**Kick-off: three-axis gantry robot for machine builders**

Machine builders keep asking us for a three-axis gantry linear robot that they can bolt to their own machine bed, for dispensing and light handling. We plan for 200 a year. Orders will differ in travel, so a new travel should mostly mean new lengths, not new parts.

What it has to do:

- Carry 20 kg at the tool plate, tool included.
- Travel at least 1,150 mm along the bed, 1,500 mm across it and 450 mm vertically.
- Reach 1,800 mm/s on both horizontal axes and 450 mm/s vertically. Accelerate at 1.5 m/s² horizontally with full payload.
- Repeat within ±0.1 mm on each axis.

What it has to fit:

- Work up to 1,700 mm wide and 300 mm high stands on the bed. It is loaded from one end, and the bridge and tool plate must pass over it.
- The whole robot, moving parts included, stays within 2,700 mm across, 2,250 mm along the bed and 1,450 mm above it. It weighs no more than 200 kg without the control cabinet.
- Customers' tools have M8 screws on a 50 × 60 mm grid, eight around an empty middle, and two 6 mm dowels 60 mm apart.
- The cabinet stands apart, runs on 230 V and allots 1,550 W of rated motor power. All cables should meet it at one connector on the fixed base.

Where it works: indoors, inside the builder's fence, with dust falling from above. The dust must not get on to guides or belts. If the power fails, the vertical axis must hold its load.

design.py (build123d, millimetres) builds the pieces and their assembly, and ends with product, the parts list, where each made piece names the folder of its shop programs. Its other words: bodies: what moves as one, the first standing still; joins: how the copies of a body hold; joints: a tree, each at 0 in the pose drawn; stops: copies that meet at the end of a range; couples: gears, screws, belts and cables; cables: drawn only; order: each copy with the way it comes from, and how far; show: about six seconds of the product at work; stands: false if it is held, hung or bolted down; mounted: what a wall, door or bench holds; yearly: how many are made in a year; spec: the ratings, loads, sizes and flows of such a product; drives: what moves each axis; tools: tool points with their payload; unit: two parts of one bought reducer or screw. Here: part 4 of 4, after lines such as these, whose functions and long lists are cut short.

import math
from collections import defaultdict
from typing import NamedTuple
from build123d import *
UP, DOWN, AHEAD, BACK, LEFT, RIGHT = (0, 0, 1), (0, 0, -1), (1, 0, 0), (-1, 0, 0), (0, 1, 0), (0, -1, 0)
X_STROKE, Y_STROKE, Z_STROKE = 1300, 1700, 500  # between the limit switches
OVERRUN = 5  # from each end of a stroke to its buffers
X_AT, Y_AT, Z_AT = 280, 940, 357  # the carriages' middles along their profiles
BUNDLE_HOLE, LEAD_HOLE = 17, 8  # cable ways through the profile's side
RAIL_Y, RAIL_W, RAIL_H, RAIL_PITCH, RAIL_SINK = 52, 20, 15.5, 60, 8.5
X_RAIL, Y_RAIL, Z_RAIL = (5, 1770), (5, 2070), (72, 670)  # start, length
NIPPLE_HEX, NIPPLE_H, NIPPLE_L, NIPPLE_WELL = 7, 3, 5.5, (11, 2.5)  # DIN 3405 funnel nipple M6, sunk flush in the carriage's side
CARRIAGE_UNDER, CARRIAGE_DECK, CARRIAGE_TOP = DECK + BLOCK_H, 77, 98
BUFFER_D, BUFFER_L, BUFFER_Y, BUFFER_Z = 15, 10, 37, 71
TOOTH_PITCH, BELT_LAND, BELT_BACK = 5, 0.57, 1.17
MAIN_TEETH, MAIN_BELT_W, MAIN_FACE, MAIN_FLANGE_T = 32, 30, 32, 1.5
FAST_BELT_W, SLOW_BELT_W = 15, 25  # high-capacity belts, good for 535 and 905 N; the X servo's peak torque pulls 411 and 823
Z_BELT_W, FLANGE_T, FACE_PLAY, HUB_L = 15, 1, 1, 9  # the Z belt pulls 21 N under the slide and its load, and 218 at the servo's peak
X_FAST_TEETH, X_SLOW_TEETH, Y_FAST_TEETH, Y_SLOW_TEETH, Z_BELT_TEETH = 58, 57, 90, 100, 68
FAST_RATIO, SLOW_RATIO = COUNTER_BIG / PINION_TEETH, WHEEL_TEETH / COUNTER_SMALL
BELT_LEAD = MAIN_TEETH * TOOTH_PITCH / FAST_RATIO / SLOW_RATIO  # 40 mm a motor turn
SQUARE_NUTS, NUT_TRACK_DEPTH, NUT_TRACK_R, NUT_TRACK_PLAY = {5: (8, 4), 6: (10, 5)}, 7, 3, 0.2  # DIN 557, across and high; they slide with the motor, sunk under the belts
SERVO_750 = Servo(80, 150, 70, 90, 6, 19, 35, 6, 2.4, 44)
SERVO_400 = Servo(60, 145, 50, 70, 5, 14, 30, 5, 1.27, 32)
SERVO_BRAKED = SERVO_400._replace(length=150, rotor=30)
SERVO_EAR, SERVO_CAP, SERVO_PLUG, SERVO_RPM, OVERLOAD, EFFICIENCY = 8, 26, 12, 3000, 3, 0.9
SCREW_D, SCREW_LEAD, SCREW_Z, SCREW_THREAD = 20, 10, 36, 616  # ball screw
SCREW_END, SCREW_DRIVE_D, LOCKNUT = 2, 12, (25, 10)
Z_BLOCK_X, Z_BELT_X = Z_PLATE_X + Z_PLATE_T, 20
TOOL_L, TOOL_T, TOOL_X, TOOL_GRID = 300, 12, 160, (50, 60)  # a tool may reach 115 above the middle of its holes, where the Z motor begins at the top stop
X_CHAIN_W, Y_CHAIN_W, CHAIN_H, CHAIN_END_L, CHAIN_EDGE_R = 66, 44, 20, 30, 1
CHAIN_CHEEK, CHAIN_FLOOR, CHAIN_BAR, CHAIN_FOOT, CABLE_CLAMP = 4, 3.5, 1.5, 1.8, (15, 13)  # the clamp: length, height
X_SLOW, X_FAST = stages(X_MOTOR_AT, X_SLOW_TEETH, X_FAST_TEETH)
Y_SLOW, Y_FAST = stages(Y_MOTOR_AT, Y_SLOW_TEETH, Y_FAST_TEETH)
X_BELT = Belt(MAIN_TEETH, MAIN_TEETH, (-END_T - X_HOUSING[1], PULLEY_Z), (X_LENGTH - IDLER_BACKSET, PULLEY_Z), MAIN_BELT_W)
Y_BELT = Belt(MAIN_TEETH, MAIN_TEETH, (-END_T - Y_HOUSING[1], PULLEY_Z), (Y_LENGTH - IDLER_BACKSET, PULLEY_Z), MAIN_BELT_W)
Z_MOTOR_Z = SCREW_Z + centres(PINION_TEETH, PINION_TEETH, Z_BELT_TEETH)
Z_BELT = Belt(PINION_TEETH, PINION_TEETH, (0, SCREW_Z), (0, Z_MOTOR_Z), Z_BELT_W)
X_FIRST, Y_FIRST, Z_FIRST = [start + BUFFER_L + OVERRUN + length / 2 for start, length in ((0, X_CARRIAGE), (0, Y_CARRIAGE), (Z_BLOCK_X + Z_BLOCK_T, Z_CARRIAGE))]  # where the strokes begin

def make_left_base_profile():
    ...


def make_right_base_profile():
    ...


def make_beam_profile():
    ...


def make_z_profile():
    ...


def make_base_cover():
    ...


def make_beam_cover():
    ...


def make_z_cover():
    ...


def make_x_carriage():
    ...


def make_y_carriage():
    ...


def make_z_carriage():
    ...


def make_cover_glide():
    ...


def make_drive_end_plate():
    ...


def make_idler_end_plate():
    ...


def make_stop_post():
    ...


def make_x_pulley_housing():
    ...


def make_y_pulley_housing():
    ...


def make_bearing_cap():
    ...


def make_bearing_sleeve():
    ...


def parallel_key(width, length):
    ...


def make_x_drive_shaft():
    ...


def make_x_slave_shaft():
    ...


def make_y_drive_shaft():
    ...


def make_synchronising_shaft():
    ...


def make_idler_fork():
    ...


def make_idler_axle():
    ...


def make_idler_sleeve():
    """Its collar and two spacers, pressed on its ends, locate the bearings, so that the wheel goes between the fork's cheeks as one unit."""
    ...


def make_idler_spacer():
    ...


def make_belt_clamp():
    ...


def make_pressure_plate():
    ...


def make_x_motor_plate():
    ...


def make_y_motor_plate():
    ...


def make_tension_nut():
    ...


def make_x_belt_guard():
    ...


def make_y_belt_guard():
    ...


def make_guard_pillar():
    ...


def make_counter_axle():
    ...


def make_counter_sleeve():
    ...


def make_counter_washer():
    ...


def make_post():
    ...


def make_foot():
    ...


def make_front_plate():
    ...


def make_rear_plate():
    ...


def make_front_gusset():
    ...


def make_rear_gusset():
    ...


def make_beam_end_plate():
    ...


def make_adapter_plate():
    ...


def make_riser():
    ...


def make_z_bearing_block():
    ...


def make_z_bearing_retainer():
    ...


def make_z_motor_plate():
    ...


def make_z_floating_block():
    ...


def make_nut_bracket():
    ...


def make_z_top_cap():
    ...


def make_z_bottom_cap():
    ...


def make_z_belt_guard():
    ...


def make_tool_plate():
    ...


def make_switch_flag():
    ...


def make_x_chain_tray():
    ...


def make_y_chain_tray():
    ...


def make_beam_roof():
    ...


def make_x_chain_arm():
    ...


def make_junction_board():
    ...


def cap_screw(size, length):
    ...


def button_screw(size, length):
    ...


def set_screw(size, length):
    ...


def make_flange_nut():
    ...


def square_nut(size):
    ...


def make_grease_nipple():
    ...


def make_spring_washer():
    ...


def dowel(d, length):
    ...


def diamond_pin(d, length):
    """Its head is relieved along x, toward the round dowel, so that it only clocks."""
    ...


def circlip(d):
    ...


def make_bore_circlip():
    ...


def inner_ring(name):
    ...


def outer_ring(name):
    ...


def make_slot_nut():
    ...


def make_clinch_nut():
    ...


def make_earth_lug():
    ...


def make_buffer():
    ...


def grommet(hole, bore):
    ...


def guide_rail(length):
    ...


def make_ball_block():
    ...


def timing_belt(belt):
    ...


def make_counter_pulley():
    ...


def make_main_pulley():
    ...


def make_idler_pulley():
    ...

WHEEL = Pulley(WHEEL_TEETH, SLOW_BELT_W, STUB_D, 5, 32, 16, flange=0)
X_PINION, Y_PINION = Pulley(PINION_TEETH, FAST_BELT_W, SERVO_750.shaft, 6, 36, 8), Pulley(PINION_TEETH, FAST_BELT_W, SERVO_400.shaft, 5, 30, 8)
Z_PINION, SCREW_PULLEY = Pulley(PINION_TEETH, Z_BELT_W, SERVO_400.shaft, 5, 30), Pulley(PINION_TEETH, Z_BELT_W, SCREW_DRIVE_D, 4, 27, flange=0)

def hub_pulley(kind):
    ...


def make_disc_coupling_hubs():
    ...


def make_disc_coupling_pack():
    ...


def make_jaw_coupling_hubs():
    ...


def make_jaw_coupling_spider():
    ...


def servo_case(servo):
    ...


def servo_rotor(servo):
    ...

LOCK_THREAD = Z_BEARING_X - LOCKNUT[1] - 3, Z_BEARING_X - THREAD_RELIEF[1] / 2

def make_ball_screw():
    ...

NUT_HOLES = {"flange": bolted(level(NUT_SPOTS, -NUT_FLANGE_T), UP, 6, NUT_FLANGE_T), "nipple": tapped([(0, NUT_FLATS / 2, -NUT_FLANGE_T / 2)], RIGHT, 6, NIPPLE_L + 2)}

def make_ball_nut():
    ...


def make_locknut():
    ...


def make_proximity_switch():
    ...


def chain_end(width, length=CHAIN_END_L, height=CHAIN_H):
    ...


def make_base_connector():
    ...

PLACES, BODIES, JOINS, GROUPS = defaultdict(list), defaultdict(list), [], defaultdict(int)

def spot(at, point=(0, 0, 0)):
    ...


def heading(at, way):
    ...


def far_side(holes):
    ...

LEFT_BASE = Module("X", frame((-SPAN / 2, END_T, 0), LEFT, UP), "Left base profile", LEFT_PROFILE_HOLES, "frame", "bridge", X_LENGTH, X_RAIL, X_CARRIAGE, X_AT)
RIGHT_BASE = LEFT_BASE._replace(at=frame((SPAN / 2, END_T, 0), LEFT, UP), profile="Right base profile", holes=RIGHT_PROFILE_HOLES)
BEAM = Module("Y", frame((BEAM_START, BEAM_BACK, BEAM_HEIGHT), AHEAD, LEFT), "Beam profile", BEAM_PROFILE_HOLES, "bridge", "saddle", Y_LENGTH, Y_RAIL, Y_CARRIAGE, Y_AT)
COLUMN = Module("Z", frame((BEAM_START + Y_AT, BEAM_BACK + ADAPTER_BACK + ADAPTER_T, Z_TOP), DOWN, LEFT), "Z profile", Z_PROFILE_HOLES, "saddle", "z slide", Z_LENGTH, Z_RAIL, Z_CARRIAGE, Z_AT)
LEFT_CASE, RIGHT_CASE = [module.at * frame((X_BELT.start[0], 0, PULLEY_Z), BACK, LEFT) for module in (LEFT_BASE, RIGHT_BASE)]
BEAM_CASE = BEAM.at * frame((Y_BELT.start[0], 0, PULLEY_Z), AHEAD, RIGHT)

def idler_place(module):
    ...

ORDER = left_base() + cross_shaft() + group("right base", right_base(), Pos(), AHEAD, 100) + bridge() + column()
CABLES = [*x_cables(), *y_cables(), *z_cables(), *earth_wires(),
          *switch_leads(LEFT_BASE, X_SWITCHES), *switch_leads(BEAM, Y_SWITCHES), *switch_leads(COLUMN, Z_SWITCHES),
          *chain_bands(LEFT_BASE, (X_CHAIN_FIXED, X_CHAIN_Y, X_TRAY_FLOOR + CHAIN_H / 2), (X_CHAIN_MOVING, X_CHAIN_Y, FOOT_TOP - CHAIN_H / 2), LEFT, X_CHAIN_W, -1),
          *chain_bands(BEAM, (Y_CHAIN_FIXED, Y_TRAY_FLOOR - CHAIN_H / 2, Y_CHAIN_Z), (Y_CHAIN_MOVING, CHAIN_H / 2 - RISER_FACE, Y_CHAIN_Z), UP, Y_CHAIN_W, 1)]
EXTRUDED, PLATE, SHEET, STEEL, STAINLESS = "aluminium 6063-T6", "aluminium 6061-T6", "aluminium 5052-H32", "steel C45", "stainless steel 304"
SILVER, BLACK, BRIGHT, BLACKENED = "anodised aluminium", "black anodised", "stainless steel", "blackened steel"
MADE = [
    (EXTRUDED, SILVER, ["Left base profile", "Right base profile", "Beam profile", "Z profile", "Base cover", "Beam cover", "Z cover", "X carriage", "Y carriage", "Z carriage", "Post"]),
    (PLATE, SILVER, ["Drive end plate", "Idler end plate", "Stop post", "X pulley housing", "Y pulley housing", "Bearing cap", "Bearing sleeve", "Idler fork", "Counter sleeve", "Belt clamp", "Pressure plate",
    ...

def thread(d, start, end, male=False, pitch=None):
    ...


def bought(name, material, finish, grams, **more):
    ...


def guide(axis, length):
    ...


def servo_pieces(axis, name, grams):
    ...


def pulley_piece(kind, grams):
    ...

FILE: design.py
def belt_piece(width, teeth, kind="high-capacity timing belt HTD 5M CXP"):
    return bought(f"{kind}, {teeth * TOOTH_PITCH} long, {width} wide", "rubber", "black rubber", 0.0042 * width * teeth * TOOTH_PITCH, flexible=True)


def chain_pieces(axis, width, radius):
    inside = f"{width - 2 * CHAIN_CHEEK} x {CHAIN_H - CHAIN_FLOOR - CHAIN_BAR:g}"
    return {f"{axis} chain end": bought(f"end bracket of an energy chain {width} x {CHAIN_H}, inside {inside}, bend radius {radius}, with strain relief", "PA6", "black plastic", 0.3 * width),
            f"{axis} cable clamp": bought(f"strain relief clamp for cables side by side, {width} x {CABLE_CLAMP[1]}", "PA6", "black plastic", 0.12 * width)}


def standard(name):
    words = name.split(",")[0].split()
    if words[0] == "Diamond":
        d, length = map(int, words[-1].split("x"))
        return bought(f"diamond locating pin {d} h6 x {length}, hardened", "steel", "ground steel", 0.005 * d * d * length)
    if words[0] == "Square":
        size = int(words[-1][1:])
        across, height = SQUARE_NUTS[size]
        return bought(f"square nut DIN 557 M{size}, {across} x {height}", "steel", "zinc steel", 0.0056 * across * across * height, threads=[thread(size, (0, 0, 0), (0, 0, height))])
    if words[1] == "screw":
        return {"bought": {"Cap": "ISO4762 ", "Button": "ISO7380 ", "Set": "ISO4026 "}[words[0]] + words[-1], "finish": BRIGHT}
    if words[0] == "Key":
        width, length = map(int, words[1].split("x"))
        return bought(f"parallel key DIN6885 A {width} x {width} x {length}, steel C45", STEEL, "bright steel", 0.0074 * width * width * length)
    return {"bought": {"Dowel": "ISO2338 ", "Inner": "BEARING ", "Outer": "BEARING "}[words[0]] + words[-1]}


BALL_SCREW = f"ball screw and nut {SCREW_D} x {SCREW_LEAD}, C7, thread {SCREW_THREAD} long, 11 kN"
DISC, JAW = "double disc coupling 52 x 70, clamp hubs, bores 16 and 22, 25 N m", "jaw coupling 40 x 55, clamp hubs, bores 16 and 22, spider 64 Shore D, 21 N m rated, 42 peak"  # the right side takes 17 N m at most
ANGULAR, LONG_BELT = "angular-contact ball bearing 7002 of a matched DB pair, light preload, 15 x 32 x 9, sealed", "polyurethane timing belt HTD 5M with steel cords"
NEEDLE = "sealed needle bearing HK1516 with inner ring, 12 x 21 x 16"
PIECES = {name: {"folder": name.lower().replace(" ", "_"), "material": material, "finish": finish} for material, finish, names in MADE for name in names} | {
    **guide("X", X_RAIL[1]), **guide("Y", Y_RAIL[1]), **guide("Z", Z_RAIL[1]),
    **servo_pieces("X", "AC servo motor 750 W, 230 V, 4.2 A, 2.4 N m, 3000 rpm, flange 80, high inertia 2.9 kg cm2, 17-bit absolute encoder", 3400),
    **servo_pieces("Y", "AC servo motor 400 W, 230 V, 2.6 A, 1.27 N m, 3000 rpm, flange 60, high inertia 0.75 kg cm2, 17-bit absolute encoder", 1800),
    **servo_pieces("Z", "AC servo motor 400 W, 230 V, 2.6 A, 1.27 N m, 3000 rpm, flange 60, 17-bit absolute encoder, spring-applied brake 24 V 1.3 N m", 1700),
    "Main pulley": bought("timing pulley HTD 5M, 32 teeth, 30 mm belt, bore 20 with keyway", "aluminium", SILVER, 140),
    "Idler pulley": bought("toothed idler HTD 5M, 32 teeth, 30 mm belt, seats for two 6002", "aluminium", SILVER, 110),
    "Counter pulley": bought("hobbed double timing pulley HTD 5M, 44 and 22 teeth, 15 and 25 mm belts, seats for a 6001 with its circlip and an HK1516", "aluminium", SILVER, 145),
    "Wheel pulley": pulley_piece(WHEEL, 255), "X pinion": pulley_piece(X_PINION, 45), "Y pinion": pulley_piece(Y_PINION, 48), "Z pinion": pulley_piece(Z_PINION, 48), "Screw pulley": pulley_piece(SCREW_PULLEY, 48),
    "X main belt": belt_piece(MAIN_BELT_W, round(2 * X_BELT.length / TOOTH_PITCH) + MAIN_TEETH, LONG_BELT), "Y main belt": belt_piece(MAIN_BELT_W, round(2 * Y_BELT.length / TOOTH_PITCH) + MAIN_TEETH, LONG_BELT),
    "X motor belt": belt_piece(FAST_BELT_W, X_FAST_TEETH), "X wheel belt": belt_piece(SLOW_BELT_W, X_SLOW_TEETH),
    "Y motor belt": belt_piece(FAST_BELT_W, Y_FAST_TEETH), "Y wheel belt": belt_piece(SLOW_BELT_W, Y_SLOW_TEETH), "Z motor belt": belt_piece(Z_BELT_W, Z_BELT_TEETH),
    "Disc coupling hubs": bought(DISC, "aluminium", BLACK, 250), "Disc coupling pack": bought(DISC, "steel", BLACKENED, 70),
    "Jaw coupling hubs": bought(JAW, "aluminium", SILVER, 125), "Jaw coupling spider": bought(JAW, "TPU", "#c9b437 plastic", 10),
    "Ball screw": bought(BALL_SCREW, "bearing steel", "ground steel", 1550, threads=[thread(15, *[(0, 0, z) for z in LOCK_THREAD], True, 1)]),
    "Ball nut": bought(BALL_SCREW, "bearing steel", "ground steel", 380, threads=[thread(6, *NUT_HOLES["nipple"].spots, *far_side(NUT_HOLES["nipple"]).spots)]),
    "Grease nipple": bought("funnel grease nipple DIN 3405 A, M6 x 1", "steel", "zinc steel", 1.6, threads=[thread(6, (0, 0, 0), (0, 0, -NIPPLE_L), True)]),
    "Locknut": bought("slotted bearing locknut M15 x 1, self-locking", "steel", BLACKENED, 22, threads=[thread(15, (0, 0, 0), (0, 0, LOCKNUT[1]), pitch=1)]),
    "Inner ring 7002": bought(ANGULAR, "bearing steel", "ground steel", 10), "Outer ring 7002": bought(ANGULAR, "bearing steel", "ground steel", 22),
    "Inner ring HK1516": bought(NEEDLE, "bearing steel", "ground steel", 8), "Outer ring HK1516": bought(NEEDLE, "bearing steel", "bright steel", 15),
    "Flange nut": bought("serrated flange nut M5, class 8, zinc plated, DIN 6923", "steel", "zinc steel", 2.1, threads=[thread(5, (0, 0, 0), (0, 0, 5))]),
    "Spring washer": bought("spring lock washer M5, DIN 127 B, 5.1 x 9.2 x 1.2", "spring steel", "zinc steel", 0.4),
    "Circlip 12": bought("shaft circlip DIN 471 12 x 1, groove 11.5 x 1.1", "spring steel", BLACKENED, 0.5), "Circlip 15": bought("shaft circlip DIN 471 15 x 1, groove 14.3 x 1.1", "spring steel", BLACKENED, 0.7),
    "Bore circlip 28": bought("bore circlip DIN 472 28 x 1.2, groove 29.4 x 1.3", "spring steel", BLACKENED, 1.8),
    "Clinch nut": {"bought": "CLINCH M3"}, "Earth lug": bought("bare crimp ring lug for M5, 1.5 mm2", "copper", "tin", 0.8),
    "Slot nut": bought("T-slot nut for profile, slot 8, M6, drop-in with ball, steel", "mild steel", "zinc steel", 13.8, threads=[thread(6, (0, 0, 1.2), (0, 0, -6.4))]),
    "Buffer": bought(f"rubber buffer {BUFFER_D} x {BUFFER_L} with one M5 stud", "rubber", "black rubber", 5, threads=[thread(5, (0, 0, 0), (0, 0, -10), True)]),
    "Bundle grommet": bought("push-in rubber grommet for a 17 mm hole, bore 14", "rubber", "black rubber", 0.7), "Lead grommet": bought("push-in rubber grommet for an 8 mm hole, bore 5.5", "rubber", "black rubber", 0.3),
    "Proximity switch": bought("flat inductive proximity switch, flush, NPN, normally closed, 24 V 15 mA, range 2 mm, with lead and JST PH plug", "PBT", "dark grey plastic", 3),
    **chain_pieces("X", X_CHAIN_W, 38), **chain_pieces("Y", Y_CHAIN_W, 55),
    "Base connector": bought("modular industrial connector in an angled surface housing, keyed, 3 x 4 power contacts 16 A 400 V with earth and 42 signal contacts", "aluminium", "grey paint", 330)}
PIECES |= {name: standard(name) for name in PLACES if name not in PIECES}


def copies(name, piece):
    return [place * piece for place in PLACES[name]]


if __name__ == "__main__":
    assembly = Compound(children=[
        *copies("Left base profile", make_left_base_profile()),  # Left base profile
        *copies("Right base profile", make_right_base_profile()),  # Right base profile
        *copies("Beam profile", make_beam_profile()),  # Beam profile
        *copies("Z profile", make_z_profile()),  # Z profile
        *copies("Base cover", make_base_cover()),  # Base cover
        *copies("Beam cover", make_beam_cover()),  # Beam cover
        *copies("Z cover", make_z_cover()),  # Z cover
        *copies("X carriage", make_x_carriage()),  # X carriage
        *copies("Y carriage", make_y_carriage()),  # Y carriage
        *copies("Z carriage", make_z_carriage()),  # Z carriage
        *copies("Post", make_post()),  # Post
        *copies("Drive end plate", make_drive_end_plate()),  # Drive end plate
        *copies("Idler end plate", make_idler_end_plate()),  # Idler end plate
        *copies("Stop post", make_stop_post()),  # Stop post
        *copies("X pulley housing", make_x_pulley_housing()),  # X pulley housing
        *copies("Y pulley housing", make_y_pulley_housing()),  # Y pulley housing
        *copies("Bearing cap", make_bearing_cap()),  # Bearing cap
        *copies("Bearing sleeve", make_bearing_sleeve()),  # Bearing sleeve
        *copies("Idler fork", make_idler_fork()),  # Idler fork
        *copies("Idler sleeve", make_idler_sleeve()),  # Idler sleeve
        *copies("Idler spacer", make_idler_spacer()),  # Idler spacer
        *copies("Counter sleeve", make_counter_sleeve()),  # Counter sleeve
        *copies("Belt clamp", make_belt_clamp()),  # Belt clamp
        *copies("Pressure plate", make_pressure_plate()),  # Pressure plate
        *copies("Guard pillar", make_guard_pillar()),  # Guard pillar
        *copies("Beam end plate", make_beam_end_plate()),  # Beam end plate
        *copies("Z bearing block", make_z_bearing_block()),  # Z bearing block
        *copies("Z bearing retainer", make_z_bearing_retainer()),  # Z bearing retainer
        *copies("Z floating block", make_z_floating_block()),  # Z floating block
        *copies("Nut bracket", make_nut_bracket()),  # Nut bracket
        *copies("X motor plate", make_x_motor_plate()),  # X motor plate
        *copies("Y motor plate", make_y_motor_plate()),  # Y motor plate
        *copies("Z motor plate", make_z_motor_plate()),  # Z motor plate
        *copies("Foot", make_foot()),  # Foot
        *copies("Front plate", make_front_plate()),  # Front plate
        *copies("Rear plate", make_rear_plate()),  # Rear plate
        *copies("Front gusset", make_front_gusset()),  # Front gusset
        *copies("Rear gusset", make_rear_gusset()),  # Rear gusset
        *copies("Adapter plate", make_adapter_plate()),  # Adapter plate
        *copies("Riser", make_riser()),  # Riser
        *copies("Z top cap", make_z_top_cap()),  # Z top cap
        *copies("Z bottom cap", make_z_bottom_cap()),  # Z bottom cap
        *copies("Tool plate", make_tool_plate()),  # Tool plate
        *copies("X chain arm", make_x_chain_arm()),  # X chain arm
        *copies("X drive shaft", make_x_drive_shaft()),  # X drive shaft
        *copies("X slave shaft", make_x_slave_shaft()),  # X slave shaft
        *copies("Y drive shaft", make_y_drive_shaft()),  # Y drive shaft
        *copies("Idler axle", make_idler_axle()),  # Idler axle
        *copies("Counter axle", make_counter_axle()),  # Counter axle
        *copies("Counter washer", make_counter_washer()),  # Counter washer
        *copies("Tension nut", make_tension_nut()),  # Tension nut
        *copies("Synchronising shaft", make_synchronising_shaft()),  # Synchronising shaft
        *copies("X belt guard", make_x_belt_guard()),  # X belt guard
        *copies("Y belt guard", make_y_belt_guard()),  # Y belt guard
        *copies("Z belt guard", make_z_belt_guard()),  # Z belt guard
        *copies("X chain tray", make_x_chain_tray()),  # X chain tray
        *copies("Y chain tray", make_y_chain_tray()),  # Y chain tray
        *copies("Beam roof", make_beam_roof()),  # Beam roof
        *copies("Switch flag", make_switch_flag()),  # Switch flag
        *copies("Cover glide", make_cover_glide()),  # Cover glide
        *copies("Junction board", make_junction_board()),  # Junction board
        *copies("X rail", guide_rail(X_RAIL[1])),  # X rail
        *copies("X ball block", make_ball_block()),  # X ball block
        *copies("Y rail", guide_rail(Y_RAIL[1])),  # Y rail
        *copies("Y ball block", make_ball_block()),  # Y ball block
        *copies("Z rail", guide_rail(Z_RAIL[1])),  # Z rail
        *copies("Z ball block", make_ball_block()),  # Z ball block
        *copies("X motor", servo_case(SERVO_750)),  # X motor
        *copies("X motor rotor", servo_rotor(SERVO_750)),  # X motor rotor
        *copies("Y motor", servo_case(SERVO_400)),  # Y motor
        *copies("Y motor rotor", servo_rotor(SERVO_400)),  # Y motor rotor
        *copies("Z motor", servo_case(SERVO_BRAKED)),  # Z motor
        *copies("Z motor rotor", servo_rotor(SERVO_BRAKED)),  # Z motor rotor
        *copies("Main pulley", make_main_pulley()),  # Main pulley
        *copies("Idler pulley", make_idler_pulley()),  # Idler pulley
        *copies("Counter pulley", make_counter_pulley()),  # Counter pulley
        *copies("Wheel pulley", hub_pulley(WHEEL)),  # Wheel pulley
        *copies("X pinion", hub_pulley(X_PINION)),  # X pinion
        *copies("Y pinion", hub_pulley(Y_PINION)),  # Y pinion
        *copies("Z pinion", hub_pulley(Z_PINION)),  # Z pinion
        *copies("Screw pulley", hub_pulley(SCREW_PULLEY)),  # Screw pulley
        *copies("X main belt", timing_belt(X_BELT)),  # X main belt
        *copies("Y main belt", timing_belt(Y_BELT)),  # Y main belt
        *copies("X motor belt", timing_belt(X_FAST)),  # X motor belt
        *copies("X wheel belt", timing_belt(X_SLOW)),  # X wheel belt
        *copies("Y motor belt", timing_belt(Y_FAST)),  # Y motor belt
        *copies("Y wheel belt", timing_belt(Y_SLOW)),  # Y wheel belt
        *copies("Z motor belt", timing_belt(Z_BELT)),  # Z motor belt
        *copies("Disc coupling hubs", make_disc_coupling_hubs()),  # Disc coupling hubs
        *copies("Disc coupling pack", make_disc_coupling_pack()),  # Disc coupling pack
        *copies("Jaw coupling hubs", make_jaw_coupling_hubs()),  # Jaw coupling hubs
        *copies("Jaw coupling spider", make_jaw_coupling_spider()),  # Jaw coupling spider
        *copies("Ball screw", make_ball_screw()),  # Ball screw
        *copies("Ball nut", make_ball_nut()),  # Ball nut
        *copies("Locknut", make_locknut()),  # Locknut
        *copies("Inner ring 7002", inner_ring("7002")),  # Inner ring 7002
        *copies("Outer ring 7002", outer_ring("7002")),  # Outer ring 7002
        *copies("Inner ring HK1516", inner_ring("HK1516")),  # Inner ring HK1516
        *copies("Outer ring HK1516", outer_ring("HK1516")),  # Outer ring HK1516
        *copies("Flange nut", make_flange_nut()),  # Flange nut
        *copies("Square nut M5", square_nut(5)),  # Square nut M5
        *copies("Square nut M6", square_nut(6)),  # Square nut M6
        *copies("Grease nipple", make_grease_nipple()),  # Grease nipple
        *copies("Spring washer", make_spring_washer()),  # Spring washer
        *copies("Circlip 12", circlip(12)),  # Circlip 12
        *copies("Circlip 15", circlip(15)),  # Circlip 15
        *copies("Bore circlip 28", make_bore_circlip()),  # Bore circlip 28
        *copies("Earth lug", make_earth_lug()),  # Earth lug
        *copies("Slot nut", make_slot_nut()),  # Slot nut
        *copies("Buffer", make_buffer()),  # Buffer
        *copies("Bundle grommet", grommet(BUNDLE_HOLE, 14)),  # Bundle grommet
        *copies("Lead grommet", grommet(LEAD_HOLE, 5.5)),  # Lead grommet
        *copies("Proximity switch", make_proximity_switch()),  # Proximity switch
        *copies("X chain end", chain_end(X_CHAIN_W)),  # X chain end
        *copies("Y chain end", chain_end(Y_CHAIN_W)),  # Y chain end
        *copies("X cable clamp", chain_end(X_CHAIN_W, *CABLE_CLAMP)),  # X cable clamp
        *copies("Y cable clamp", chain_end(Y_CHAIN_W, *CABLE_CLAMP)),  # Y cable clamp
        *copies("Base connector", make_base_connector()),  # Base connector
        *copies("Button screw M3x5, thread lock", button_screw(3, 5)),  # Button screw M3x5, thread lock
        *copies("Button screw M3x6, thread lock", button_screw(3, 6)),  # Button screw M3x6, thread lock
        *copies("Button screw M3x8", button_screw(3, 8)),  # Button screw M3x8
        *copies("Button screw M4x8, thread lock", button_screw(4, 8)),  # Button screw M4x8, thread lock
        *copies("Button screw M4x12, thread lock", button_screw(4, 12)),  # Button screw M4x12, thread lock
        *copies("Cap screw M4x16", cap_screw(4, 16)),  # Cap screw M4x16
        *copies("Cap screw M4x25, thread lock", cap_screw(4, 25)),  # Cap screw M4x25, thread lock
        *copies("Cap screw M5x10", cap_screw(5, 10)),  # Cap screw M5x10
        *copies("Cap screw M5x12", cap_screw(5, 12)),  # Cap screw M5x12
        *copies("Cap screw M5x16", cap_screw(5, 16)),  # Cap screw M5x16
        *copies("Cap screw M5x18", cap_screw(5, 18)),  # Cap screw M5x18
        *copies("Cap screw M5x20", cap_screw(5, 20)),  # Cap screw M5x20
        *copies("Cap screw M5x25", cap_screw(5, 25)),  # Cap screw M5x25
        *copies("Cap screw M5x50", cap_screw(5, 50)),  # Cap screw M5x50
        *copies("Cap screw M6x14, thread lock", cap_screw(6, 14)),  # Cap screw M6x14, thread lock
        *copies("Cap screw M6x16, thread lock", cap_screw(6, 16)),  # Cap screw M6x16, thread lock
        *copies("Cap screw M6x18", cap_screw(6, 18)),  # Cap screw M6x18
        *copies("Cap screw M6x20", cap_screw(6, 20)),  # Cap screw M6x20
        *copies("Cap screw M6x35", cap_screw(6, 35)),  # Cap screw M6x35
        *copies("Cap screw M6x50", cap_screw(6, 50)),  # Cap screw M6x50
        *copies("Cap screw M6x75", cap_screw(6, 75)),  # Cap screw M6x75
        *copies("Cap screw M8x20", cap_screw(8, 20)),  # Cap screw M8x20
        *copies("Cap screw M8x30", cap_screw(8, 30)),  # Cap screw M8x30
        *copies("Clinch nut", make_clinch_nut()),  # Clinch nut
        *copies("Diamond pin 4x20", diamond_pin(4, 20)),  # Diamond pin 4x20
        *copies("Diamond pin 5x20", diamond_pin(5, 20)),  # Diamond pin 5x20
        *copies("Diamond pin 6x20", diamond_pin(6, 20)),  # Diamond pin 6x20
        *copies("Dowel 4x20", dowel(4, 20)),  # Dowel 4x20
        *copies("Dowel 5x20", dowel(5, 20)),  # Dowel 5x20
        *copies("Dowel 6x20", dowel(6, 20)),  # Dowel 6x20
        *copies("Inner ring 6001", inner_ring("6001")),  # Inner ring 6001
        *copies("Inner ring 6002", inner_ring("6002")),  # Inner ring 6002
        *copies("Inner ring 6203", inner_ring("6203")),  # Inner ring 6203
        *copies("Key 4x20", parallel_key(4, 20)),  # Key 4x20
        *copies("Key 5x16", parallel_key(5, 16)),  # Key 5x16
        *copies("Key 5x25", parallel_key(5, 25)),  # Key 5x25
        *copies("Key 6x28", parallel_key(6, 28)),  # Key 6x28
        *copies("Outer ring 6001", outer_ring("6001")),  # Outer ring 6001
        *copies("Outer ring 6002", outer_ring("6002")),  # Outer ring 6002
        *copies("Outer ring 6203", outer_ring("6203")),  # Outer ring 6203
        *copies("Set screw M4x6, thread lock", set_screw(4, 6)),  # Set screw M4x6, thread lock
        *copies("Set screw M6x25", set_screw(6, 25)),  # Set screw M6x25
    ])

X_RANGE, Y_RANGE, Z_RANGE = [[low - OVERRUN, low + stroke + OVERRUN] for low, stroke in ((X_FIRST - X_AT, X_STROKE), (Y_FIRST - Y_AT, Y_STROKE), (Z_AT - Z_FIRST - Z_STROKE, Z_STROKE))]  # buffer to buffer
PULLEY_TURN = 360 / (MAIN_TEETH * TOOTH_PITCH)  # degrees a millimetre


def hinge(name, on, at, point=(0, 0)):
    return {"name": name, "type": "hinge", "on": on, "moves": name, "at": spot(at, (*point, 0)), "axis": heading(at, UP)}


def belted(follows, drive, ratio, follower, driver, loop):
    return {"follows": follows, "drive": drive, "ratio": ratio, "between": [follower, driver], "belt": loop}


def drive(axis, servo, lead, brake=False):
    thrust = 2 * math.pi * servo.torque * EFFICIENCY / lead * 1000
    return {"joint": axis.lower(), "by": [f"{axis} motor-1", f"{axis} motor rotor-1"], "rated": round(thrust), "peak": round(OVERLOAD * thrust), "speed": round(SERVO_RPM / 60 * lead), "brake": brake}


product = {
    "name": "Three-axis gantry linear robot, 170 series",
    "yearly": 200,
    "pieces": PIECES,
    "bodies": dict(BODIES),
    "joins": JOINS,
    "joints": [
        {"name": "x", "type": "slide", "on": "frame", "moves": "bridge", "at": spot(LEFT_BASE.slide, (0, RAIL_Y, CARRIAGE_UNDER)), "axis": [0, 1, 0], "range": X_RANGE},
        {"name": "y", "type": "slide", "on": "bridge", "moves": "saddle", "at": spot(BEAM.slide, (0, 0, CARRIAGE_UNDER)), "axis": [1, 0, 0], "range": Y_RANGE},
        {"name": "z", "type": "slide", "on": "saddle", "moves": "z slide", "at": spot(COLUMN.slide, (0, 0, CARRIAGE_UNDER)), "axis": [0, 0, 1], "range": Z_RANGE},
        hinge("x shaft", "frame", LEFT_CASE), hinge("x counter", "frame", LEFT_CASE, X_FAST.start), hinge("x rotor", "frame", LEFT_CASE, X_FAST.end),
        hinge("left idler", "frame", idler_place(LEFT_BASE)), hinge("right idler", "frame", idler_place(RIGHT_BASE)),
        hinge("y shaft", "bridge", BEAM_CASE), hinge("y counter", "bridge", BEAM_CASE, Y_FAST.start), hinge("y rotor", "bridge", BEAM_CASE, Y_FAST.end), hinge("beam idler", "bridge", idler_place(BEAM)),
        hinge("z screw", "saddle", COLUMN.across(Z_BLOCK_X, SCREW_Z)), hinge("z rotor", "saddle", COLUMN.across(Z_BLOCK_X, Z_MOTOR_Z))],
    # Buffers meet each end of a carriage in pairs, and X has two carriages; one buffer is named for each end
    "stops": [{"joint": joint, "at": at, "between": [f"{joint.upper()} carriage-1", f"Buffer-{number}"]}
              for joint, ends, numbers in (("x", X_RANGE, (1, 3)), ("y", Y_RANGE, (9, 11)), ("z", Z_RANGE, (15, 13))) for at, number in zip(ends, numbers)],
    # The right belt pulls its carriage as the left one does, from the same shaft; only the left is named
    "couples": [
        belted("x shaft", "x", PULLEY_TURN, "Main pulley-1", "Belt clamp-1", "X main belt-1"),
        belted("x counter", "x shaft", SLOW_RATIO, "Counter pulley-1", "Wheel pulley-1", "X wheel belt-1"), belted("x rotor", "x counter", FAST_RATIO, "X pinion-1", "Counter pulley-1", "X motor belt-1"),
        belted("left idler", "x shaft", -1, "Idler pulley-1", "Main pulley-1", "X main belt-1"), belted("right idler", "x shaft", -1, "Idler pulley-2", "Main pulley-2", "X main belt-2"),
        belted("y shaft", "y", -PULLEY_TURN, "Main pulley-3", "Belt clamp-3", "Y main belt-1"),
        belted("y counter", "y shaft", SLOW_RATIO, "Counter pulley-2", "Wheel pulley-2", "Y wheel belt-1"), belted("y rotor", "y counter", FAST_RATIO, "Y pinion-1", "Counter pulley-2", "Y motor belt-1"),
        belted("beam idler", "y shaft", 1, "Idler pulley-3", "Main pulley-3", "Y main belt-1"),
        {"follows": "z screw", "drive": "z", "ratio": 360 / SCREW_LEAD, "between": ["Ball screw-1", "Ball nut-1"], "unit": True},
        belted("z rotor", "z screw", 1, "Z pinion-1", "Screw pulley-1", "Z motor belt-1")],
    # Thrust from torque and lead at 90% efficiency; the servos give three times their rated torque for a few seconds.
    "drives": [drive("X", SERVO_750, BELT_LEAD), drive("Y", SERVO_400, BELT_LEAD), drive("Z", SERVO_BRAKED, SCREW_LEAD, True)],
    "tools": [{"on": "Tool plate-1", "at": spot(COLUMN.slide, (TOOL_X, 0, CARRIAGE_TOP + TOOL_T)), "payload_kg": 20}],
    # The cabinet stands apart; all that it feeds arrives at the base connector, and green and yellow wires earth the frame, the bridge and the Z unit at studs of their own.
    # 230 V AC, 16 A mains, through a breaker and the safety contactor: three servo drives, each with its motor's overload trip, a braking resistor and a dynamic brake.
    #   X gives 4.2 A (12.6 peak), Y and Z 2.6 A (7.8 peak),
    #   each by its orange power cable with earth (4 x 0.75 mm2; 4 x 0.5 on Z) to the motor's power plug.
    # 24 V DC, 2.5 A from the cabinet's supply: the Z brake, 0.3 A, from the Z drive's brake relay by two more cores of the Z power cable;
    #   and each junction board, 70 mA, by its grey sensor cable, 6 x 0.25 mm2, which brings its four switches back to the controller's inputs.
    # 5 V DC, 0.2 A from each drive: its motor's multi-turn absolute encoder, with its battery at the drive, by the black cable of three twisted pairs.
    # The cables in the chains are rated for a bend of five diameters.
    # Twelve black three-core leads run from the switches to the boards. There is no fan.
    # The two-channel stop button on the cabinet gives a category 1 stop: the drives brake at peak torque into their resistors (X in 0.3 s, Y in 0.2 s),
    #   and after 0.5 s the timed safety relay opens the contactor and lets the Z brake fall in.
    #   If a drive trips or the mains fail, its dynamic brake, a closed-at-rest relay, shorts the motor's windings, so that no axis coasts.
    # Software limits slow each axis before the ends of its stroke. The watch switches, a braking distance before them, check the encoder on every pass:
    #   one that is passed at the wrong count, or too fast to stop, gives the same stop. The near one is also home, which is sought at 100 mm/s.
    #   The limit switches and buffers end only such slow travel.
    "cables": CABLES,
    "order": ORDER,
    "show": [{"move": {"x": 650, "y": -450}, "seconds": 1}, {"move": {"z": -280}, "seconds": 0.9}, {"move": {"y": 700}, "seconds": 1.1}, {"move": {"x": 1100}, "seconds": 0.9},
             {"move": {"y": -450}, "seconds": 1.1}, {"move": {"z": 0}, "seconds": 0.9}, {"move": {"x": 0, "y": 0}, "seconds": 1.3}],
    "stands": False,
    "mounted": ["Left base profile-1", "Right base profile-1"],
    "spec": {"grams": 181000, "volts": 230, "watts": 1550},
}
